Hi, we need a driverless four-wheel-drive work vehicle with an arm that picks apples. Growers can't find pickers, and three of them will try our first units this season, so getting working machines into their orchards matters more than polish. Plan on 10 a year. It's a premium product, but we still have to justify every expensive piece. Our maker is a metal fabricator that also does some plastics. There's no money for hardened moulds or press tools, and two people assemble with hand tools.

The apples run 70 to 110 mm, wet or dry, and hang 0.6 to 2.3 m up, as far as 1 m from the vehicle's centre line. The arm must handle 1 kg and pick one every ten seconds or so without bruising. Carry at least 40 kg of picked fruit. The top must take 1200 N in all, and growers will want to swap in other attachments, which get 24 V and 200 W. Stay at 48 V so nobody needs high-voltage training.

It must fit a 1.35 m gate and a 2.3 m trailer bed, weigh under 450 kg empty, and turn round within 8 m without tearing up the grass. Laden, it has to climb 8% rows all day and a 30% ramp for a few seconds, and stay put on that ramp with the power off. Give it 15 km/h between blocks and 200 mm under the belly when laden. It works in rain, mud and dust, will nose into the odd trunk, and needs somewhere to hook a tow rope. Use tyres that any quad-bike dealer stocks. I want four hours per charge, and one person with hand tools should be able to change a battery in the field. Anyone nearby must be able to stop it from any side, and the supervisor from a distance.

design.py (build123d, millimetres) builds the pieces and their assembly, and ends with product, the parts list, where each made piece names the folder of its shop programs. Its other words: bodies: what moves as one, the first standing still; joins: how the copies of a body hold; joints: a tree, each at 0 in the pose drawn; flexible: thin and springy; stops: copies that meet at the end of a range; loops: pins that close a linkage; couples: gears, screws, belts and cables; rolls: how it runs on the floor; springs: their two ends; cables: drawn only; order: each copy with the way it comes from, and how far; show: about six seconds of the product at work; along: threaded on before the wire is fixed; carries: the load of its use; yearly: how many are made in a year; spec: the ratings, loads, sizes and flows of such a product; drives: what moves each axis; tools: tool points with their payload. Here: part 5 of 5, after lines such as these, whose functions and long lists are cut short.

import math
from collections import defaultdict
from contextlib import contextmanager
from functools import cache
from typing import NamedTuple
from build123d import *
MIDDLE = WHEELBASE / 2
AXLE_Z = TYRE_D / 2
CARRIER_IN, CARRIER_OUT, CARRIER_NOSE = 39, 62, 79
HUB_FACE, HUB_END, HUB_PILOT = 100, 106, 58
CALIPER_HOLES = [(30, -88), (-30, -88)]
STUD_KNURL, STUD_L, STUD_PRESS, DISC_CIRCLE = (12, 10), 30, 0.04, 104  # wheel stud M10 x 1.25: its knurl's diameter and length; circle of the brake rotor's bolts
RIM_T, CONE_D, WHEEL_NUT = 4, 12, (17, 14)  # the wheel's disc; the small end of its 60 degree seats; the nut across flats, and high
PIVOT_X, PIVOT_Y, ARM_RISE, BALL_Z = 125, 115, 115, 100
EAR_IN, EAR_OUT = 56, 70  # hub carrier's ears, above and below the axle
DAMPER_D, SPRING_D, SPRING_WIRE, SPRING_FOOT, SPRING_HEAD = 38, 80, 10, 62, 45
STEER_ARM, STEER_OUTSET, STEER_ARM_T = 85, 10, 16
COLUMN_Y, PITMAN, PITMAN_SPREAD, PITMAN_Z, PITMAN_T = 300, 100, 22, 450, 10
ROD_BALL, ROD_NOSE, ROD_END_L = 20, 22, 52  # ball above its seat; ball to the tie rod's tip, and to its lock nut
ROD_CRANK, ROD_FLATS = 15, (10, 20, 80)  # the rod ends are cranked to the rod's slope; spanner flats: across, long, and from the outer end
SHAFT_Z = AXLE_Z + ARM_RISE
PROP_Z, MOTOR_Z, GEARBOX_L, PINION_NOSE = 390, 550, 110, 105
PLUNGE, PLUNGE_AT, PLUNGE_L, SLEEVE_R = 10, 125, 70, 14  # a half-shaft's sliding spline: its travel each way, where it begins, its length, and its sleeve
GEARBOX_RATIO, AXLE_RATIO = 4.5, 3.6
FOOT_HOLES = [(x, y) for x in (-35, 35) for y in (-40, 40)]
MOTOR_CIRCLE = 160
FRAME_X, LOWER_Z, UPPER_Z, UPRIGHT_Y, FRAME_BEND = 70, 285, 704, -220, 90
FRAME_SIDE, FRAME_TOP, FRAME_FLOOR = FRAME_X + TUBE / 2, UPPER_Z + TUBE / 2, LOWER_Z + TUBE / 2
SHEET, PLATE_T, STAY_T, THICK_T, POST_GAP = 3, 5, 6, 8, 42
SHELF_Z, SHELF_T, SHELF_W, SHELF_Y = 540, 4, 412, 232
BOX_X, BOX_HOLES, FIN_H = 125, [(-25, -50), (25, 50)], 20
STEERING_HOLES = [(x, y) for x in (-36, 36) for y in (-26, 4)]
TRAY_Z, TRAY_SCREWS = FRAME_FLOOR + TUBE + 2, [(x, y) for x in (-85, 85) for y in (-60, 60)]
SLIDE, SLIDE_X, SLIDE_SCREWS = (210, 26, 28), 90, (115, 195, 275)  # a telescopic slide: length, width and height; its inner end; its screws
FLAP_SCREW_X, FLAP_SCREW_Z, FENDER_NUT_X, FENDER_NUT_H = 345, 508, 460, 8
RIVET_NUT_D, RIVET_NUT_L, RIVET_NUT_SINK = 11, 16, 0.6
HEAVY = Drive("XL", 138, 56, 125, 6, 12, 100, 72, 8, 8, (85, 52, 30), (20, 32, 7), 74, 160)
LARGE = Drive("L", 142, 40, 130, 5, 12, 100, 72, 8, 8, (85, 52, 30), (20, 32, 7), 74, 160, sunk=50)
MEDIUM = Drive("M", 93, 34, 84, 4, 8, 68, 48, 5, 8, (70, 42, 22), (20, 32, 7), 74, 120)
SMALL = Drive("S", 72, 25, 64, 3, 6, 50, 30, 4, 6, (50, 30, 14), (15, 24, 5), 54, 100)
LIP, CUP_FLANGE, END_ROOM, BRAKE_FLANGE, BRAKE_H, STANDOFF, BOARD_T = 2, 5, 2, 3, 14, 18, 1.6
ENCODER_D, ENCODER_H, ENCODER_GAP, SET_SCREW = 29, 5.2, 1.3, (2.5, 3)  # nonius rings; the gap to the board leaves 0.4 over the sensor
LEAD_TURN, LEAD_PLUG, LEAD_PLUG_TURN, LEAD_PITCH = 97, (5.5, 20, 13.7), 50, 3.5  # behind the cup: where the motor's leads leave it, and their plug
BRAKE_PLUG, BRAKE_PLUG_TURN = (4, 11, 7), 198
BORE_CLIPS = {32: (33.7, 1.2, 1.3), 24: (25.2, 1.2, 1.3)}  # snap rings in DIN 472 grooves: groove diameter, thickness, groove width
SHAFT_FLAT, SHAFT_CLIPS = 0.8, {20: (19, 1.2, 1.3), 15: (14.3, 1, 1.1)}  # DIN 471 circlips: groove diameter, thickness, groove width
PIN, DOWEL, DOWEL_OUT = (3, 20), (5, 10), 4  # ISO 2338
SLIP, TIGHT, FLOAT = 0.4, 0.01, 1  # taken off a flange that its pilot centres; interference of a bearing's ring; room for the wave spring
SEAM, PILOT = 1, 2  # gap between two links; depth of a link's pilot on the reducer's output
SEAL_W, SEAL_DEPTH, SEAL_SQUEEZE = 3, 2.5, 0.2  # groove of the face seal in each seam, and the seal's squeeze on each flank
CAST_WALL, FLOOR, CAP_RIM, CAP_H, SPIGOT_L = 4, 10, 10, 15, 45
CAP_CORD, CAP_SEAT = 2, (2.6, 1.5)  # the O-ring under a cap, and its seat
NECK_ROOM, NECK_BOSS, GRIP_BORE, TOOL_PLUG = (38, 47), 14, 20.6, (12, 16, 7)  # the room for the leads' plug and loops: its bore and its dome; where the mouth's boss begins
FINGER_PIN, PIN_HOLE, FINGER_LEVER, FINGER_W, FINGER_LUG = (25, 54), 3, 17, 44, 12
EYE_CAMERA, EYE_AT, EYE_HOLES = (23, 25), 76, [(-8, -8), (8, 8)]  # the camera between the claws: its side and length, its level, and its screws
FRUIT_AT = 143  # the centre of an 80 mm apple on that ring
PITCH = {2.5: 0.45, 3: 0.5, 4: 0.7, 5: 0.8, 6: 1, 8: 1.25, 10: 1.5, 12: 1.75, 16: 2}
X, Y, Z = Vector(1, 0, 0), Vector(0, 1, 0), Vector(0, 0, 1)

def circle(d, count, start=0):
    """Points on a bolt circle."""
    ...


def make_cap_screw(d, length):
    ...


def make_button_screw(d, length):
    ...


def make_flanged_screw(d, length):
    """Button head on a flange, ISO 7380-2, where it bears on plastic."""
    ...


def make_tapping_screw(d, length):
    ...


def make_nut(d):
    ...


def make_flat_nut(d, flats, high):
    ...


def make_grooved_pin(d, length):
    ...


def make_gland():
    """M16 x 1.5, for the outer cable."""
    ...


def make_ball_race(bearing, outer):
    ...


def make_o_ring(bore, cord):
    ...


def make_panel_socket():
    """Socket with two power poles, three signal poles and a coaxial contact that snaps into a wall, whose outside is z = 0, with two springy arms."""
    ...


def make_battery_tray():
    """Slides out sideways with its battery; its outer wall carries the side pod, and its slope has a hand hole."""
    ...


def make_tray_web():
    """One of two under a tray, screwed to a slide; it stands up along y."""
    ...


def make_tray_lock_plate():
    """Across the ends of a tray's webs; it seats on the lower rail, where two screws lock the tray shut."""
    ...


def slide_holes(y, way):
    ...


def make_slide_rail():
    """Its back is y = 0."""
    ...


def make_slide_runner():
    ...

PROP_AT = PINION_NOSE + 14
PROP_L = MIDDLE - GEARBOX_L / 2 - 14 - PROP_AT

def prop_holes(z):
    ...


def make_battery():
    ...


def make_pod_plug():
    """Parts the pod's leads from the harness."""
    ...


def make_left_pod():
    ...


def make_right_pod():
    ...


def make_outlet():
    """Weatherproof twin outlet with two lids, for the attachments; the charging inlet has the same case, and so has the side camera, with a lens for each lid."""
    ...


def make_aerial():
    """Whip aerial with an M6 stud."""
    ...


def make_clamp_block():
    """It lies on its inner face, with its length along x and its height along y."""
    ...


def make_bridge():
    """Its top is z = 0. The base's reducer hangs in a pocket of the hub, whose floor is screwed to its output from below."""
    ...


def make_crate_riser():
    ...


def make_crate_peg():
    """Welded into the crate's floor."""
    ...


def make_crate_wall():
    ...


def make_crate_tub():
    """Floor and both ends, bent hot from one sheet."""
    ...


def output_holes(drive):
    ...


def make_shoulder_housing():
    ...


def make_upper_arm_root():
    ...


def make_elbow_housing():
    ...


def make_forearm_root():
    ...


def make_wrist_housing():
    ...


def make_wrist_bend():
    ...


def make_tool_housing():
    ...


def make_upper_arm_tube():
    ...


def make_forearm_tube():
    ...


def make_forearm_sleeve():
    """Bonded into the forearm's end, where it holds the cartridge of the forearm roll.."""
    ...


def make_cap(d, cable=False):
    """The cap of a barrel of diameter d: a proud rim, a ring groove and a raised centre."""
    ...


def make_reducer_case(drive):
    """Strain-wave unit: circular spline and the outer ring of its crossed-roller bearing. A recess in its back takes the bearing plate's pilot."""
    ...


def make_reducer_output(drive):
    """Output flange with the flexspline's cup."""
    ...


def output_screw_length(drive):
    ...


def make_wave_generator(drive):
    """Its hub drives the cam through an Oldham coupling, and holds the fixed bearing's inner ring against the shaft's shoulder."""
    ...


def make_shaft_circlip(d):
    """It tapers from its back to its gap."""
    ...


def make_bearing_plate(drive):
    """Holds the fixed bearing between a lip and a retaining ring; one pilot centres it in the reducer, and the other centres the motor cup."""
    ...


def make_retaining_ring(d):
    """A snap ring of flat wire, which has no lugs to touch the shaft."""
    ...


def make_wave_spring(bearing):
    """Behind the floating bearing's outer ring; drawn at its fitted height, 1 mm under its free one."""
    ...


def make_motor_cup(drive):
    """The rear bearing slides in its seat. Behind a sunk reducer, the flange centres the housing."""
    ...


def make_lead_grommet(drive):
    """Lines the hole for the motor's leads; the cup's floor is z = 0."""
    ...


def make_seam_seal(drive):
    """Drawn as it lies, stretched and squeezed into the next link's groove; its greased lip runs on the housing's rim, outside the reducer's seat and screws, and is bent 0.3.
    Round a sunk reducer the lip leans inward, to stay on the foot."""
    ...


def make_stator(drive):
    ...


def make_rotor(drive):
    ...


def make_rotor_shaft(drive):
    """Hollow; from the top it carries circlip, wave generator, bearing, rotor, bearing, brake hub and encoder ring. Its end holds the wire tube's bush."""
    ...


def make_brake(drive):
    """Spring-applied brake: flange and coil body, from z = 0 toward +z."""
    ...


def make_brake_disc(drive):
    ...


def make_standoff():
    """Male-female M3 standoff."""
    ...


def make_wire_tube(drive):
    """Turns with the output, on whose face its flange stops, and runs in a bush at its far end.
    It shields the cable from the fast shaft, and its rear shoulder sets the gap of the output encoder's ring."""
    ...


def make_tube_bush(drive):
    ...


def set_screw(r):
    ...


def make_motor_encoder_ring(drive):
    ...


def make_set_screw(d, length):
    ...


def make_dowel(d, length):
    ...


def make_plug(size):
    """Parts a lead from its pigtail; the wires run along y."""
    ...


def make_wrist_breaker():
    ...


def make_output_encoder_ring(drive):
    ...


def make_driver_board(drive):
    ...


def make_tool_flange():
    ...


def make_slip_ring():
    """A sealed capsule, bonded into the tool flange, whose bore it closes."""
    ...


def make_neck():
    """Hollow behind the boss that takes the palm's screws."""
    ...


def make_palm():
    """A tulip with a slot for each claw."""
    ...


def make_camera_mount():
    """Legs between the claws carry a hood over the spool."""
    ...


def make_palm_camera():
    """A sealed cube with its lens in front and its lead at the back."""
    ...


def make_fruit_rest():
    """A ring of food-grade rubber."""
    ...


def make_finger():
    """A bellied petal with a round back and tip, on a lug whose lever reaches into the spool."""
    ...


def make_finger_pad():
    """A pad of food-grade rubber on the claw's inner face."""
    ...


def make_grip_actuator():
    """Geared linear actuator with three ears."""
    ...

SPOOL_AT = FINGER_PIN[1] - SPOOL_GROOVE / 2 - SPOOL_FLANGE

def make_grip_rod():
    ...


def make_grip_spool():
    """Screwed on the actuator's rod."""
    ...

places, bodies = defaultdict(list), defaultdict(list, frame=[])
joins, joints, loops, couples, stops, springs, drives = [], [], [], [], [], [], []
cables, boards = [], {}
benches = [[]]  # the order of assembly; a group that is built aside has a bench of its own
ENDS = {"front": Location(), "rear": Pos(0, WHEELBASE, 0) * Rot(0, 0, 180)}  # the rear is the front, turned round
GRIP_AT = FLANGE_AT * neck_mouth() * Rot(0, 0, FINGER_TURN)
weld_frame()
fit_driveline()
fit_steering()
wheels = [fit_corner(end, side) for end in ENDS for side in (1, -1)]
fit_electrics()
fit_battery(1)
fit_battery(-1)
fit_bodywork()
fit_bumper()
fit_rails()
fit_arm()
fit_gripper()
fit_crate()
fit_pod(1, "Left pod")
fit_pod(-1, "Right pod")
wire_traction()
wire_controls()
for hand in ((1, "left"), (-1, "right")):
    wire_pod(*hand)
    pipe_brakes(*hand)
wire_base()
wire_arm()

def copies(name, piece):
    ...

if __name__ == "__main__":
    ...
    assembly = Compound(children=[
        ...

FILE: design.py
        *copies("Bridge", make_bridge()),  # Bridge
        *copies("Clamp block", make_clamp_block()),  # Clamp block
        *copies("Shoulder housing", make_shoulder_housing()),  # Shoulder housing
        *copies("Motor cup L", make_motor_cup(LARGE)),  # Motor cup L
        *copies("Lead grommet L", make_lead_grommet(LARGE)),  # Lead grommet L
        *copies("Stator L", make_stator(LARGE)),  # Stator L
        *copies("Rotor shaft L", make_rotor_shaft(LARGE)),  # Rotor shaft L
        *copies("Rotor L", make_rotor(LARGE)),  # Rotor L
        *copies("Bearing 6804 outer", make_ball_race(LARGE.bearing, outer=True)),  # Bearing 6804 outer
        *copies("Bearing 6804 inner", make_ball_race(LARGE.bearing, outer=False)),  # Bearing 6804 inner
        *copies("Bearing plate L", make_bearing_plate(LARGE)),  # Bearing plate L
        *copies("Wave generator L", make_wave_generator(LARGE)),  # Wave generator L
        *copies("Reducer output L", make_reducer_output(LARGE)),  # Reducer output L
        *copies("Reducer case L", make_reducer_case(LARGE)),  # Reducer case L
        *copies("Brake disc L", make_brake_disc(LARGE)),  # Brake disc L
        *copies("Brake L", make_brake(LARGE)),  # Brake L
        *copies("Standoff", make_standoff()),  # Standoff
        *copies("Motor encoder ring L", make_motor_encoder_ring(LARGE)),  # Motor encoder ring L
        *copies("Wire tube L", make_wire_tube(LARGE)),  # Wire tube L
        *copies("Driver board L", make_driver_board(LARGE)),  # Driver board L
        *copies("Screw M3x6", make_cap_screw(3, 6)),  # Screw M3x6
        *copies("Output encoder ring L", make_output_encoder_ring(LARGE)),  # Output encoder ring L
        *copies("Screw M5x55", make_cap_screw(5, 55)),  # Screw M5x55
        *copies("Seam seal L", make_seam_seal(LARGE)),  # Seam seal L
        *copies("Motor cup XL", make_motor_cup(HEAVY)),  # Motor cup XL
        *copies("Stator XL", make_stator(HEAVY)),  # Stator XL
        *copies("Rotor shaft XL", make_rotor_shaft(HEAVY)),  # Rotor shaft XL
        *copies("Rotor XL", make_rotor(HEAVY)),  # Rotor XL
        *copies("Bearing plate XL", make_bearing_plate(HEAVY)),  # Bearing plate XL
        *copies("Wave generator XL", make_wave_generator(HEAVY)),  # Wave generator XL
        *copies("Reducer output XL", make_reducer_output(HEAVY)),  # Reducer output XL
        *copies("Reducer case XL", make_reducer_case(HEAVY)),  # Reducer case XL
        *copies("Brake disc XL", make_brake_disc(HEAVY)),  # Brake disc XL
        *copies("Brake XL", make_brake(HEAVY)),  # Brake XL
        *copies("Wire tube XL", make_wire_tube(HEAVY)),  # Wire tube XL
        *copies("Seam seal XL", make_seam_seal(HEAVY)),  # Seam seal XL
        *copies("Screw M6x70", make_cap_screw(6, 70)),  # Screw M6x70
        *copies("Wave spring 6804", make_wave_spring(LARGE.bearing)),  # Wave spring 6804
        *copies("Circlip 20", make_shaft_circlip(20)),  # Circlip 20
        *copies("Dowel 3x20", make_dowel(*PIN)),  # Dowel 3x20
        *copies("Dowel 5x10", make_dowel(*DOWEL)),  # Dowel 5x10
        *copies("Set screw M2.5x3", make_set_screw(*SET_SCREW)),  # Set screw M2.5x3
        *copies("Lead plug", make_plug(LEAD_PLUG)),  # Lead plug
        *copies("Brake plug", make_plug(BRAKE_PLUG)),  # Brake plug
        *copies("Retaining ring 32", make_retaining_ring(32)),  # Retaining ring 32
        *copies("Tube bush L", make_tube_bush(LARGE)),  # Tube bush L
        *copies("Upper arm root", make_upper_arm_root()),  # Upper arm root
        *copies("Upper arm tube", make_upper_arm_tube()),  # Upper arm tube
        *copies("Button screw M5x8", make_button_screw(5, 8)),  # Button screw M5x8
        *copies("Panel socket", make_panel_socket()),  # Panel socket
        *copies("Elbow housing", make_elbow_housing()),  # Elbow housing
        *copies("Forearm root", make_forearm_root()),  # Forearm root
        *copies("Motor cup M", make_motor_cup(MEDIUM)),  # Motor cup M
        *copies("Stator M", make_stator(MEDIUM)),  # Stator M
        *copies("Rotor shaft M", make_rotor_shaft(MEDIUM)),  # Rotor shaft M
        *copies("Rotor M", make_rotor(MEDIUM)),  # Rotor M
        *copies("Bearing plate M", make_bearing_plate(MEDIUM)),  # Bearing plate M
        *copies("Wave generator M", make_wave_generator(MEDIUM)),  # Wave generator M
        *copies("Reducer output M", make_reducer_output(MEDIUM)),  # Reducer output M
        *copies("Reducer case M", make_reducer_case(MEDIUM)),  # Reducer case M
        *copies("Brake disc M", make_brake_disc(MEDIUM)),  # Brake disc M
        *copies("Brake M", make_brake(MEDIUM)),  # Brake M
        *copies("Wire tube M", make_wire_tube(MEDIUM)),  # Wire tube M
        *copies("Screw M4x45", make_cap_screw(4, 45)),  # Screw M4x45
        *copies("Seam seal M", make_seam_seal(MEDIUM)),  # Seam seal M
        *copies("Screw M5x16", make_cap_screw(5, 16)),  # Screw M5x16
        *copies("Forearm tube", make_forearm_tube()),  # Forearm tube
        *copies("Forearm sleeve", make_forearm_sleeve()),  # Forearm sleeve
        *copies("Motor cup S", make_motor_cup(SMALL)),  # Motor cup S
        *copies("Lead grommet S", make_lead_grommet(SMALL)),  # Lead grommet S
        *copies("Stator S", make_stator(SMALL)),  # Stator S
        *copies("Rotor shaft S", make_rotor_shaft(SMALL)),  # Rotor shaft S
        *copies("Rotor S", make_rotor(SMALL)),  # Rotor S
        *copies("Bearing 6802 outer", make_ball_race(SMALL.bearing, outer=True)),  # Bearing 6802 outer
        *copies("Bearing 6802 inner", make_ball_race(SMALL.bearing, outer=False)),  # Bearing 6802 inner
        *copies("Bearing plate S", make_bearing_plate(SMALL)),  # Bearing plate S
        *copies("Wave generator S", make_wave_generator(SMALL)),  # Wave generator S
        *copies("Reducer output S", make_reducer_output(SMALL)),  # Reducer output S
        *copies("Reducer case S", make_reducer_case(SMALL)),  # Reducer case S
        *copies("Brake disc S", make_brake_disc(SMALL)),  # Brake disc S
        *copies("Brake S", make_brake(SMALL)),  # Brake S
        *copies("Retaining ring 24", make_retaining_ring(24)),  # Retaining ring 24
        *copies("Tube bush S", make_tube_bush(SMALL)),  # Tube bush S
        *copies("Motor encoder ring S", make_motor_encoder_ring(SMALL)),  # Motor encoder ring S
        *copies("Wire tube S", make_wire_tube(SMALL)),  # Wire tube S
        *copies("Driver board S", make_driver_board(SMALL)),  # Driver board S
        *copies("Output encoder ring S", make_output_encoder_ring(SMALL)),  # Output encoder ring S
        *copies("Screw M3x35", make_cap_screw(3, 35)),  # Screw M3x35
        *copies("Seam seal S", make_seam_seal(SMALL)),  # Seam seal S
        *copies("Wave spring 6802", make_wave_spring(SMALL.bearing)),  # Wave spring 6802
        *copies("Circlip 15", make_shaft_circlip(15)),  # Circlip 15
        *copies("Wrist breaker", make_wrist_breaker()),  # Wrist breaker
        *copies("Wrist housing", make_wrist_housing()),  # Wrist housing
        *copies("Screw M4x16", make_cap_screw(4, 16)),  # Screw M4x16
        *copies("Wrist bend", make_wrist_bend()),  # Wrist bend
        *copies("Gland", make_gland()),  # Gland
        *copies("Tool housing", make_tool_housing()),  # Tool housing
        *copies("Tool flange", make_tool_flange()),  # Tool flange
        *copies("O-ring 110x2", make_o_ring(110, CAP_CORD)),  # O-ring 110x2
        *copies("Cable cap 130", make_cap(130, cable=True)),  # Cable cap 130
        *copies("Screw M3x10", make_cap_screw(3, 10)),  # Screw M3x10
        *copies("O-ring 88x2", make_o_ring(88, CAP_CORD)),  # O-ring 88x2
        *copies("Cable cap 108", make_cap(108, cable=True)),  # Cable cap 108
        *copies("O-ring 104x2", make_o_ring(104, CAP_CORD)),  # O-ring 104x2
        *copies("Cap 124", make_cap(124)),  # Cap 124
        *copies("O-ring 72x2", make_o_ring(72, CAP_CORD)),  # O-ring 72x2
        *copies("Cap 92", make_cap(92)),  # Cap 92
        *copies("Cable cap 92", make_cap(92, cable=True)),  # Cable cap 92
        *copies("O-ring 66x2", make_o_ring(66, CAP_CORD)),  # O-ring 66x2
        *copies("Cap 86", make_cap(86)),  # Cap 86
        *copies("O-ring 61x2", make_o_ring(61, CAP_CORD)),  # O-ring 61x2
        *copies("Cap 81", make_cap(81)),  # Cap 81
        *copies("Neck", make_neck()),  # Neck
        *copies("Button screw M3x10", make_button_screw(3, 10)),  # Button screw M3x10
        *copies("Palm", make_palm()),  # Palm
        *copies("Grip actuator", make_grip_actuator()),  # Grip actuator
        *copies("Grip rod", make_grip_rod()),  # Grip rod
        *copies("Tapping screw 2.9x13", make_tapping_screw(2.9, 13)),  # Tapping screw 2.9x13
        *copies("Grip spool", make_grip_spool()),  # Grip spool
        *copies("Finger", make_finger()),  # Finger
        *copies("Finger pad", make_finger_pad()),  # Finger pad
        *copies("Finger pin", make_grooved_pin(PIN_HOLE, 30)),  # Finger pin
        *copies("Slip ring", make_slip_ring()),  # Slip ring
        *copies("Camera mount", make_camera_mount()),  # Camera mount
        *copies("Palm camera", make_palm_camera()),  # Palm camera
        *copies("Fruit rest", make_fruit_rest()),  # Fruit rest
        *copies("Tool plug", make_plug(TOOL_PLUG)),  # Tool plug
        *copies("Crate riser", make_crate_riser()),  # Crate riser
        *copies("Screw M8x16", make_cap_screw(8, 16)),  # Screw M8x16
        *copies("Crate tub", make_crate_tub()),  # Crate tub
        *copies("Crate wall", make_crate_wall()),  # Crate wall
        *copies("Crate peg", make_crate_peg()),  # Crate peg
        *copies("Battery tray", make_battery_tray()),  # Battery tray
        *copies("Tray web", make_tray_web()),  # Tray web
        *copies("Tray lock plate", make_tray_lock_plate()),  # Tray lock plate
        *copies("Slide rail", make_slide_rail()),  # Slide rail
        *copies("Slide runner", make_slide_runner()),  # Slide runner
        *copies("Flanged screw M6x35", make_flanged_screw(6, 35)),  # Flanged screw M6x35
        *copies("Weld nut M8", make_flat_nut(8, 14, 6.5)),  # Weld nut M8
        *copies("Weld nut M5", make_flat_nut(5, 10, 4)),  # Weld nut M5
        *copies("Battery", make_battery()),  # Battery
        *copies("Left pod", make_left_pod()),  # Left pod
        *copies("Aerial", make_aerial()),  # Aerial
        *copies("Nut M6", make_nut(6)),  # Nut M6
        *copies("Outlet", make_outlet()),  # Outlet
        *copies("Side camera", make_outlet()),  # Side camera
        *copies("Pod plug", make_pod_plug()),  # Pod plug
        *copies("Screw M5x20", make_cap_screw(5, 20)),  # Screw M5x20
        *copies("Charge inlet", make_outlet()),  # Charge inlet
        *copies("Screw M8x45", make_cap_screw(8, 45)),  # Screw M8x45
        *copies("Right pod", make_right_pod()),  # Right pod
    ])


def made(material, finish, *names):
    return {name: {"folder": name.lower().replace(" ", "_"), "material": material, "finish": finish} for name in names}


def bought(name, finish, material, grams, *threads):
    """One part of a bought unit; a thread is (male, d, pitch, from, to)."""
    listed = [dict(zip(("male", "d", "pitch", "from", "to"), thread)) for thread in threads]
    return {"bought": name, "finish": finish, "material": material, "grams": grams, **({"threads": listed} if listed else {})}


def tapped(d, starts, way, depth):
    return [(False, d, PITCH[d], Vector(*start), Vector(*start) + way * depth) for start in starts]


def standard_parts():
    norms = {"Screw": "ISO4762", "Button screw": "ISO7380", "Bolt": "ISO4017", "Tapping screw": "TAPPING", "Nut": "ISO7040", "Washer": "ISO7089", "O-ring": "ORING", "Set screw": "ISO4026", "Dowel": "ISO2338"}
    split = [(name, *name.rsplit(" ", 1)) for name in places if " " in name]
    parts = {name: {"bought": f"{norms[kind]} {size}"} for name, kind, size in split if kind in norms}
    for d, length, grams in ((6, 12, 5), (6, 35, 10), (6, 45, 12)):
        parts[f"Flanged screw M{d}x{length}"] = bought(f"flanged button head screw ISO 7380-2 M{d} x {length}", "blackened steel", "steel", grams, (True, d, PITCH[d], (0, 0, 0), (0, 0, -length)))
    for d, high, grams in ((5, 4, 2), (6, 5, 3), (8, 6.5, 6)):
        parts[f"Weld nut M{d}"] = bought(f"weld nut DIN 929 M{d}", BLACK, "steel", grams, *tapped(d, [(0, 0, 0)], Z, high))
    parts["Screw M3x10"]["finish"] = "blackened steel"
    for number, race, grams in ((6802, "outer", 4), (6802, "inner", 3), (6804, "outer", 11), (6804, "inner", 7)):
        parts[f"Bearing {number} {race}"] = bought(f"shielded deep-groove ball bearing {number}, clearance C3", "steel", "steel", grams)
    return parts


def cartridge_parts(drive, size, limits, torque, holding, grams):
    """limits: the reducer's continuous and peak torque, and its bearing's moment, in Nm."""
    reducer = "strain wave reducer {}, {}:1, {} Nm continuous, {} Nm peak, with Oldham hub, lip seal and crossed-roller bearing for {} Nm".format(size, drive.ratio, *limits)
    motor = f"frameless torque motor {drive.stator[0]} mm, 48 V, {torque} Nm rated, {3 * torque:.1f} Nm peak"
    brake = f"spring-applied brake 48 V, {holding} Nm"
    holes = tapped(drive.out_screw, [(x, y, PILOT) for x, y in output_holes(drive)], -Z, output_screw_length(drive) - FLOOR + PILOT + 2)
    parts = {
        "Reducer case": bought(reducer, "steel", "steel", grams[0]),
        "Reducer output": bought(reducer, "steel", "steel", grams[1], *holes),
        "Wave generator": bought(reducer, "steel", "steel", grams[2]),
        "Stator": bought(motor, "copper", "steel", grams[3]),
        "Rotor": bought(motor, "nickel", "steel", grams[4]),
        "Brake": bought(brake, "zinc steel", "steel", grams[5]),
        "Brake disc": bought(brake, "steel", "steel", grams[5] // 6),
        "Seam seal": bought(f"axial lip seal NBR for a groove {drive.groove[1]} x {SEAL_W}, free bore {0.97 * drive.groove[1]:.0f}", "black rubber", "rubber NBR", round(drive.d / 40)),
    }
    parts = {f"{name} {drive.name}": part for name, part in parts.items()}
    turned = made(ALU, "aluminium", *(f"{name} {drive.name}" for name in ("Motor cup", "Bearing plate")))
    return parts | turned | made(ALU, "anodised aluminium", f"Wire tube {drive.name}") | made("alloy steel 42CrMo4", "steel", f"Rotor shaft {drive.name}")


def nonius_ring(d, bore):
    hub = bore / 2 + SET_SCREW[1] + 0.5
    thread = tapped(SET_SCREW[0], [set_screw(hub).position], X, hub - bore / 2)
    return bought(f"nonius magnetic encoder ring {d} mm, 32 and 31 pole pairs, on a hub with bore {bore:g}", "dark grey plastic", "aluminium", 6, *thread)


def shared_parts(drive, number):
    """What all cartridges with one size of bearing share."""
    (d, outside, _), (_, bore, hole) = drive.bearing, drive.leads
    return {
        f"Motor encoder ring {drive.name}": nonius_ring(drive.motor_ring_d, drive.shaft_d),
        f"Output encoder ring {drive.name}": nonius_ring(ENCODER_D, drive.tube_seat),
        f"Wave spring {number}": {**bought(f"wave spring washer for a {drive.bearing[1]} mm bore, free height {FLOAT + 1}", "blackened steel", "spring steel", 1), "flexible": True},
        f"Circlip {d}": {**bought(f"circlip DIN 471 {d} x {SHAFT_CLIPS[d][1]}", "blackened steel", "spring steel", 1), "flexible": True},
        f"Retaining ring {outside}": {**bought(f"flat wire circlip without lugs for a DIN 472 groove, {outside} x {BORE_CLIPS[outside][1]}", "blackened steel", "spring steel", 2), "flexible": True},
        f"Tube bush {drive.name}": bought("dry plain bush, steel lined with PTFE, {} x {} x {}".format(*drive.bush), "steel", "steel", drive.tube_d // 4),
        f"Lead grommet {drive.name}": bought(f"silicone sleeve grommet, bore {bore}, hole {hole}", "black rubber", "silicone", 1),
        **made("FR4", "green", f"Driver board {drive.name}"),
    }


def rod_end_parts(name, hand):
    unit = f"tie rod end M12 {hand}-hand, cranked {ROD_CRANK} degrees, with ground stud M10"
    return {
        f"{name} end": bought(unit, "blackened steel", "steel", 90, *tapped(12, [(ROD_END_L, 0, 0)], -X, 34)),
        f"{name} stud": bought(unit, "blackened steel", "steel", 55, (True, 10, 1.5, (0, 0, ROD_BALL + 4), (0, 0, ROD_BALL + STEER_ARM_T + 12.5))),
    }


def foot_threads(axis_z):
    return tapped(10, [(x, y, FRAME_FLOOR + THICK_T - axis_z) for x, y in FOOT_HOLES], Z, 22)


def flange_threads(*ends):
    return [thread for z in ends for thread in tapped(6, [hole.position for hole in prop_holes(z)], Z * -math.copysign(1, z), 12)]


def unit(name, grams):
    return bought(name, "dark grey paint", "aluminium", grams, *tapped(6, [(x, y, 0) for x, y in BOX_HOLES], Z, 12))


STEEL, ALU = "structural steel S355", "aluminium 6061-T6"
BLACK, ARM_GREY, BLACK_PLASTIC, DECK_GREY = "#17181a paint", "#b7bcc6 paint", "#1b1c1e plastic", "#303234 plastic"
FINAL_DRIVE = f"bevel gearbox {AXLE_RATIO}:1 with a differential that a spring locks and a solenoid 12 V 15 W frees"
CARDAN = "cardan shaft 190 Nm with two universal joints and sliding spline, DIN 65 flanges"
BALL_JOINT = "press-in ball joint 34, swing 22 degrees each way, taper stud 16 at 1:8 with M12"
GEARBOX = f"planetary and spur gearbox {GEARBOX_RATIO}:1 with through output shaft and a dog clutch to the front output that a spring engages and a solenoid 12 V 15 W frees"
MOTOR = "brushless motor 48 V 5 kW, 16 Nm rated, 48 Nm peak, with encoder and spring-applied brake 32 Nm"
STEERING = "electric steering actuator 12 V 250 W with worm gear and angle encoder"
HALF_SHAFT, DAMPER, WHEEL = f"half-shaft with two booted constant-velocity joints and a sealed sliding spline, {PLUNGE} mm each way", "hydraulic damper with bump stop and preload collar", "quad wheel 12 x 6.5, 4 x 110 with cone seats, with tyre 24 x 8-12"
GRIP = "self-locking linear actuator 48 V 350 N, 8 mm stroke, IP67, with encoder, CAN driver and 120 ohm termination"
TELESCOPIC = "telescopic ball slide 28 x 26 x 210, stroke 230, 650 N, with end stops and a detent at each end"
LEVEL = {f"{side} {end} suspension": 0 for side in ("left", "right") for end in ENDS}  # the ride height on flat ground

product = {
    "name": "Autonomous off-road work vehicle with fruit-picking arm",
    "yearly": 10,  # a small fleet of prototypes
    "pieces": {
        **made(STEEL, BLACK, "Lower rail", "Upper rail", "Cross beam", "Mid post", "Outrigger", "Pivot post", "Damper plate", "Drive plate", "Front shelf", "Rear shelf", "Toe bracket", "Frame sleeve"),
        **made(STEEL, BLACK, "Battery tray", "Tray web", "Tray lock plate", "Left boot guard", "Right boot guard", "Fender stay", "Deck tab", "Flap stay", "Wishbone leg", "Wishbone eye", "Wishbone cup", "Upper wishbone cup", "Wishbone gusset", "Damper clevis", "Pitman arm"),
        **made("mild steel S235", "#262728 paint", "Bumper hoop"),
        **made(STEEL, "#262728 paint", "Hoop plug", "Hoop bar", "Bumper bracket", "Eye post"),
        **made("steel C45", "blackened steel", "Hub", "Tie rod"),
        **made("stainless steel 420", "stainless steel", "Brake rotor"),
        **made("spring steel", BLACK, "Coil spring"),
        **made("aluminium 7075-T6", "black anodised aluminium", "Hub carrier"),
        **made("ASA", "#e2e7e7 plastic", "Left fender", "Right fender"),
        **made("ASA", "#d9dcd8 plastic", "Light frame"),
        **made("ASA", DECK_GREY, "Deck", "Left pod", "Right pod", "Splash wall"),
        **made("acrylic", "#1a1816 plastic", "Nose panel", "Tail panel", "Badge plate", "Nose tab"),
        **made("PA12", "#222324 plastic", "Nose guard", "Left arm guard", "Right arm guard", "Rail cap"),
        **made("aluminium 6063-T6", "#2b2c2e paint", "Rail", "Crate riser"),
        **made(ALU, "#2b2c2e paint", "Clamp block", "Rail spacer"),
        **made("PP", "#adb1b5 plastic", "Crate tub", "Crate wall", "Crate peg"),  # a UV-stabilised grade
        **made("aluminium A356", ARM_GREY, "Shoulder housing", "Upper arm root", "Elbow housing", "Forearm root", "Wrist housing", "Wrist bend", "Tool housing"),
        **made(ALU, ARM_GREY, "Bridge", "Upper arm tube", "Forearm tube", "Tool flange"),
        **made(ALU, "aluminium", "Forearm sleeve"),
        **made("PA12", ARM_GREY, "Neck", "Cap 81"),
        **made("PA12", BLACK_PLASTIC, "Palm", "Finger", "Camera mount"),
        **made("PA12", "#1b1c1e paint", *(name for name in places if name.startswith(("Cap ", "Cable cap ")) and name != "Cap 81")),
        **made("rubber EPDM", "black rubber", "Finger pad", "Fruit rest"),
        **made("brass C360", "brass", "Grip spool"),
        **cartridge_parts(HEAVY, "size 32", (281, 484, 313), 2.3, 2.5, (1750, 1250, 200, 430, 160, 210)),
        **cartridge_parts(LARGE, "flat size 32 in a wide case", (151, 261, 580), 2.3, 1.5, (1900, 1230, 170, 430, 160, 210)),
        **cartridge_parts(MEDIUM, "flat size 25", (75, 117, 156), 1.25, 0.9, (660, 450, 90, 240, 90, 210)),
        **cartridge_parts(SMALL, "flat size 17", (27, 37, 64), 0.35, 0.5, (260, 165, 35, 65, 20, 72)),
        **shared_parts(LARGE, 6804),
        **shared_parts(SMALL, 6802),
        **standard_parts(),
        "Finger pin": bought("grooved pin ISO 8745 3 x 30", "stainless steel", "stainless steel", 2),
        "Lock nut M12": {"bought": "ISO4035 M12"},
        "Left-hand lock nut M12": bought("thin nut ISO 4035 M12 left-hand", "zinc steel", "steel", 8, *tapped(12, [(0, 0, 0)], Z, 6)),
        "Gland": {"bought": "GLAND M16", "finish": BLACK_PLASTIC},
        "Cable clip": bought("push-in cable clip 10 mm, hole 7", BLACK_PLASTIC, "PA6", 2),
        "Standoff": bought(f"male-female standoff M3 x {STANDOFF}", "brass", "brass", 3, (True, 3, 0.5, (0, 0, 0), (0, 0, -BRAKE_FLANGE - 3.5)), *tapped(3, [(0, 0, STANDOFF)], -Z, 7)),
        "Panel socket": bought("sealed snap-in panel socket 18 mm with strain relief, keyed, 2 poles 100 V 40 A, 3 signal poles and a 50 ohm coaxial contact", BLACK_PLASTIC, "PA6", 12),
        "Lead plug": bought("keyed inline plug and socket, 3 poles 30 A", BLACK_PLASTIC, "PA6", 3),
        "Brake plug": bought("keyed inline plug and socket, 2 poles 2 A", BLACK_PLASTIC, "PA6", 1),
        "Wrist breaker": bought("self-resetting circuit breaker 80 V 15 A", BLACK_PLASTIC, "PA6", 10),
        "Slip ring": bought("sealed capsule slip ring 16 mm, 6 ways 2 A and one 50 ohm coaxial way 3 GHz", BLACK_PLASTIC, "PA6", 12),
        "Palm camera": bought("automotive colour camera 23 x 23 x 25, 2 megapixels, IP69K, FPD-Link III with 12 V 1.5 W over its coaxial lead", BLACK_PLASTIC, "aluminium", 25, *tapped(3, [(x, y, EYE_AT) for x, y in EYE_HOLES], Z, 5)),
        "Tool plug": bought("keyed hybrid plug and socket IP67, 6 poles 2 A and a 50 ohm coaxial contact", BLACK_PLASTIC, "PA6", 3),
        "Grip actuator": bought(GRIP, "steel", "steel", 75),
        "Grip rod": bought(GRIP, "steel", "steel", 6, (True, 3, 0.5, (0, 0, SPOOL_AT), (0, 0, SPOOL_AT + 8))),
        "Final drive": bought(FINAL_DRIVE, "dark grey paint", "aluminium", 4000, *foot_threads(SHAFT_Z)),
        "Differential": bought(FINAL_DRIVE, "steel", "steel", 4500),
        "Pinion": bought(FINAL_DRIVE, "steel", "steel", 700, *flange_threads(PROP_AT)),
        "Propeller flange": bought(CARDAN, BLACK, "steel", 230),
        "Joint cross": bought(CARDAN, "steel", "steel", 100),
        "Propeller tube": bought(CARDAN, BLACK, "steel", 720),
        "Slip yoke": bought(CARDAN, BLACK, "steel", 400),
        "Gearbox": bought(GEARBOX, "aluminium", "aluminium", 6000, *foot_threads(PROP_Z), *tapped(8, [(x, GEARBOX_L / 2, MOTOR_Z - PROP_Z + z) for x, z in circle(MOTOR_CIRCLE, 4, 45)], -Y, 18)),
        "Gearbox input": bought(GEARBOX, "steel", "steel", 2200),
        "Gearbox output": bought(GEARBOX, "steel", "steel", 3000, *flange_threads(MIDDLE - PROP_AT - PROP_L, PROP_AT + PROP_L - MIDDLE)),
        "Traction motor": bought(MOTOR, "dark grey paint", "aluminium", 9500),
        "Motor shaft": bought(MOTOR, "steel", "steel", 3000),
        "Steering unit": bought(STEERING, "dark grey paint", "aluminium", 3600, *tapped(8, [(x, y, 0) for x, y in STEERING_HOLES], Z, 18)),
        "Steering shaft": bought(STEERING, "steel", "steel", 550, (True, 16, 2, (0, 0, PITMAN_Z - SHELF_Z + 0.5), (0, 0, PITMAN_Z - SHELF_Z - 25))),
        "Inner joint": bought(HALF_SHAFT, "blackened steel", "steel", 750),
        "Outer joint": bought(HALF_SHAFT, "blackened steel", "steel", 850, (True, 16, 2, (0, 0, HUB_END - 2), (0, 0, HUB_END + 25))),
        "Half-shaft": bought(HALF_SHAFT, "blackened steel", "steel", 580),
        "Half-shaft sleeve": bought(HALF_SHAFT, "blackened steel", "steel", 640),
        "Joint cage": bought(HALF_SHAFT, "steel", "steel", 50),
        "Joint boot": bought(HALF_SHAFT, "black rubber", "rubber", 50),

        "Damper body": bought(DAMPER, BLACK, "steel", 580, (True, DAMPER_D, 1.5, (0, 0, 27), (0, 0, 100))),
        "Damper rod": bought(DAMPER, "blackened steel", "steel", 550),
        "Spring seat": bought("preload collar M38 x 1.5", BLACK, "aluminium", 90, (False, DAMPER_D, 1.5, (0, 0, -12), (0, 0, 5))),
        "Pivot bush": bought("bonded suspension bush 10 x 20 x 42 with steel sleeves", "steel", "steel", 45),
        "Ball joint": bought(BALL_JOINT, "blackened steel", "steel", 110),
        "Ball stud": bought(BALL_JOINT, "blackened steel", "steel", 140, (True, 12, 1.75, (0, 0, BALL_Z - EAR_IN - 1), (0, 0, BALL_Z - EAR_IN + 16.5))),
        **rod_end_parts("Rod", "right"),
        **rod_end_parts("Outer rod", "left"),
        "Wheel bearing outer": bought("sealed double-row ball bearing DAC3055", "steel", "steel", 190),
        "Wheel bearing inner": bought("sealed double-row ball bearing DAC3055", "steel", "steel", 90),
        "Circlip 55": {**bought("circlip DIN 472 55 x 2", "blackened steel", "spring steel", 9), "flexible": True},
        "Circlip 34": {**bought("circlip DIN 472 34 x 1.5", "blackened steel", "spring steel", 3), "flexible": True},
        "Rivet nut": bought("knurled rivet nut M8, small countersunk head", "blackened steel", "steel", 5, *tapped(8, [(0, 0, 0)], -Z, RIVET_NUT_L)),
        "Caliper": bought("hydraulic brake caliper with pads", BLACK, "aluminium", 750, *tapped(8, [(x, y, CARRIER_OUT) for x, y in CALIPER_HOLES], Z, 16)),
        "Wheel stud": bought(f"knurled wheel stud M10 x 1.25 x {STUD_L}, class 10.9", "blackened steel", "steel", 27, (True, 10, 1.25, (0, 0, STUD_KNURL[1]), (0, 0, STUD_L))),
        "Wheel nut M10": bought(f"wheel nut M10 x 1.25 with 60 degree cone, {WHEEL_NUT[0]} across flats", "zinc steel", "steel", 17, (False, 10, 1.25, (0, 0, 0.5), (0, 0, WHEEL_NUT[1] + 0.5))),
        "Rim": bought(WHEEL, "#1d1e20 paint", "steel", 4300),
        "Tyre": bought(WHEEL, "black rubber", "rubber", 7800),
        "Tow eye": bought("forged eye bolt M16", "#262728 paint", "steel", 600, (True, 16, 2, (0, 0, 0), (0, 0, -26))),
        "Fender nut": bought("bonding nut M6", "stainless steel", "stainless steel", 12, *tapped(6, [(0, 0, 0)], Z, FENDER_NUT_H - 1)),
        "Battery": bought("lithium iron phosphate battery 48 V 50 Ah, 15 cells, with protection, thermistors and isolating relay", BLACK, "aluminium", 23000, *tapped(8, [(x, y, 0) for x, y in TRAY_SCREWS], Z, 16)),
        "Slide rail": bought(TELESCOPIC, "zinc steel", "steel", 400, *tapped(6, [hole.position for hole in slide_holes(0, -1)], Y, 6)),
        "Slide runner": bought(TELESCOPIC, "zinc steel", "steel", 450, *tapped(6, [hole.position for hole in slide_holes(SLIDE[1], 1)], -Y, 9)),
        "Inverter": unit("traction inverter 48 V 5 kW IP67, with finned heat sink and potted fan 12 V 4 W", 2600),
        "Computer": unit("vehicle computer 12 V 60 W IP67 with satellite receiver, inertial sensor, LTE modem and five FPD-Link III camera inputs", 2200),
        "Power box": unit("power distribution unit 48 V IP67 with fuses, precharge, two contactors, safety relay with inputs for six stop buttons, radio stop receiver with two aerial sockets, three solenoid outputs 12 V 2 A, and braking chopper with resistor", 2400),
        "Converter": unit("DC converter 48 V to 24 V 10 A and 12 V 50 A, IP67", 1500),
        "Brake unit": unit("electro-hydraulic brake actuator 12 V with master cylinder", 2300),
        "Camera": bought("infrared stereo camera 12 V 5 W", BLACK, "aluminium", 400, *tapped(6, [(x, 0, 0) for x in (-FRAME_X, FRAME_X)], -Z, 14)),
        "Outlet": bought("weatherproof twin outlet 24 V 10 A", "#14171d plastic", "PA6", 300),
        "Side camera": bought("wide-angle colour stereo camera 12 V 5 W, IP67", "#14171d plastic", "PA6", 380),
        "Pod plug": bought("keyed hybrid plug and socket IP67, 2 x 40 A, 8 signal poles and two coaxial contacts", BLACK_PLASTIC, "PA6", 70),
        "Charge inlet": bought("weatherproof charging inlet 54 V 30 A with key switch", "#14171d plastic", "PA6", 320),
        "Aerial": bought("whip aerial 868 MHz with M6 stud, which needs no ground plane", BLACK_PLASTIC, "TPE", 20, (True, 6, 1, (0, 0, 0), (0, 0, -13))),
        "Satellite aerial": bought("combined GNSS and LTE aerial IP67 with its own ground plane, M12 stud and twin coaxial lead", BLACK_PLASTIC, "ASA", 260, (True, 12, 1.75, (0, 0, 0), (0, 0, -14))),
        "Tail lamp": bought("LED tail lamp 12 V 2 W", "#b01828 plastic", "PC", 45, *tapped(4, [(x, 0, 0) for x in (-40, 40)], Z, 9)),
        "Stop button": bought("emergency stop switch 22 mm, two channels", "#c0281e plastic", "PA6", 50, (True, 22, 1, (0, 0, 0), (0, 0, -20))),
        "Stop button nut": bought("panel nut M22 x 1", BLACK_PLASTIC, "PA6", 3, (False, 22, 1, (0, 0, 0), (0, 0, 6))),
    },
    # Screws in metal take thread locker; those that bear on plastic are only tightened snug. Sockets and gland are set in sealant.
    "bodies": dict(bodies),
    "joins": joins,
    "joints": joints,
    "loops": loops,
    "couples": couples,
    "stops": stops,
    "springs": springs,
    "drives": drives,
    "rolls": {"along": [0, -1, 0], "wheels": wheels},
    "tools": [{"on": "Palm-1", "at": (GRIP_AT * Pos(0, 0, FRUIT_AT)).position, "payload_kg": 1}],
    "carries": [{"on": ["Rail-1", "Rail-2"], "newtons": 1200}],
    # Supply: two 48 V 50 Ah batteries (54 V when full), each on 2 x 10 mm2 -> power box (fuses, precharge, contactors, safety relay).
    #   Charging inlet, 2 x 4 mm2, fused at 35 A, and key switch -> pod plug -> power box.
    #   48 V 105 A rated, 300 A for seconds: 2 x 25 mm2 -> inverter -> 3 x 25 mm2 to the traction motor; a second cable to its encoder and brake.
    #   48 V 32 A with all axes at their ratings, fused at 40 A: arm cable, 2 x 4 mm2, CAN, RUN and a coax -> panel sockets -> a branch to the driver
    #     board of each joint, which feeds that joint's stator and brake and reads its two encoder rings.
    #     Phase leads: 3 x 1.5 mm2 for 10 A rated and 21 A peak in base, shoulder and elbow; 3 x 0.5 mm2 for 2.8 A and 6 A in the wrist.
    #     The wrist's trunk, 2 x 1 mm2 in PTFE, lies behind a 15 A breaker; a 2 A resettable fuse in its last lead -> slip ring -> tool plug ->
    #     the gripper's actuator, which has its own driver. CAN is terminated in the computer and in that actuator.
    #     The coax runs from the computer through the panel sockets, the slip ring and the tool plug to the palm camera: 12 V 1.5 W out, video back.
    #     The chopper stays on the arm's side of the contactor: it takes 1.5 kW for a second above 57 V, and each board clamps at 64 V.
    #   RUN, 48 V 0.8 A from the safety relay, feeds the arm's brake coils and enables its gate drivers.
    #   48 V 20 A -> converter: 12 V 50 A with CAN to steering actuator, brake actuator, computer and, back along its supply cable, the power box;
    #     24 V 10 A to the outlet.
    #   Computer: front, rear, both side cameras and the palm camera, the satellite and LTE aerial, the tail lamps, and CAN to inverter and power box.
    #   Power box, three outputs 12 V 2 A, each with its own lead: the solenoids that free the front axle's clutch and the two differential locks
    #     in turns and on hard ground. Without power their springs engage all three, so that the motor's brake holds all four wheels.
    #   Two stop buttons on the pods, two on the nose, two on the tail, and the radio stop, whose receiver has a whip aerial on each pod -> safety relay:
    #     RUN and the contactors of inverter and arm drop, and all spring brakes close.
    #   Four hoses run from the brake actuator to the calipers.
    "cables": cables,
    "order": benches[0],
    "show": [
        {"move": {"roll": math.pi * AXLE_Z, "propeller": 180 * AXLE_RATIO, **LEVEL, "shoulder": 12, "elbow": -15}, "seconds": 1.3},
        {"move": {"steering": 18, **LEVEL, "base": -10, "shoulder": -11, "elbow": 26, "forearm roll": -17, "wrist pitch": 32, "tool roll": 16, "grip": -1}, "seconds": 1.1},
        {"move": {"grip": 4.2}, "seconds": 1.1},
        {"move": {"steering": 0, **LEVEL, "tool roll": 70, "wrist yaw": -25, "shoulder": 0, "elbow": 10}, "seconds": 0.9},
        {"move": {"base": 85, "shoulder": 48, "elbow": -67, "forearm roll": -44, "wrist pitch": -6, "wrist yaw": -46, "tool roll": 88}, "seconds": 1.8},
        {"move": {"grip": -1}, "seconds": 1.1},
    ],
    "spec": {"grams": 345000, "volts": 48},
}
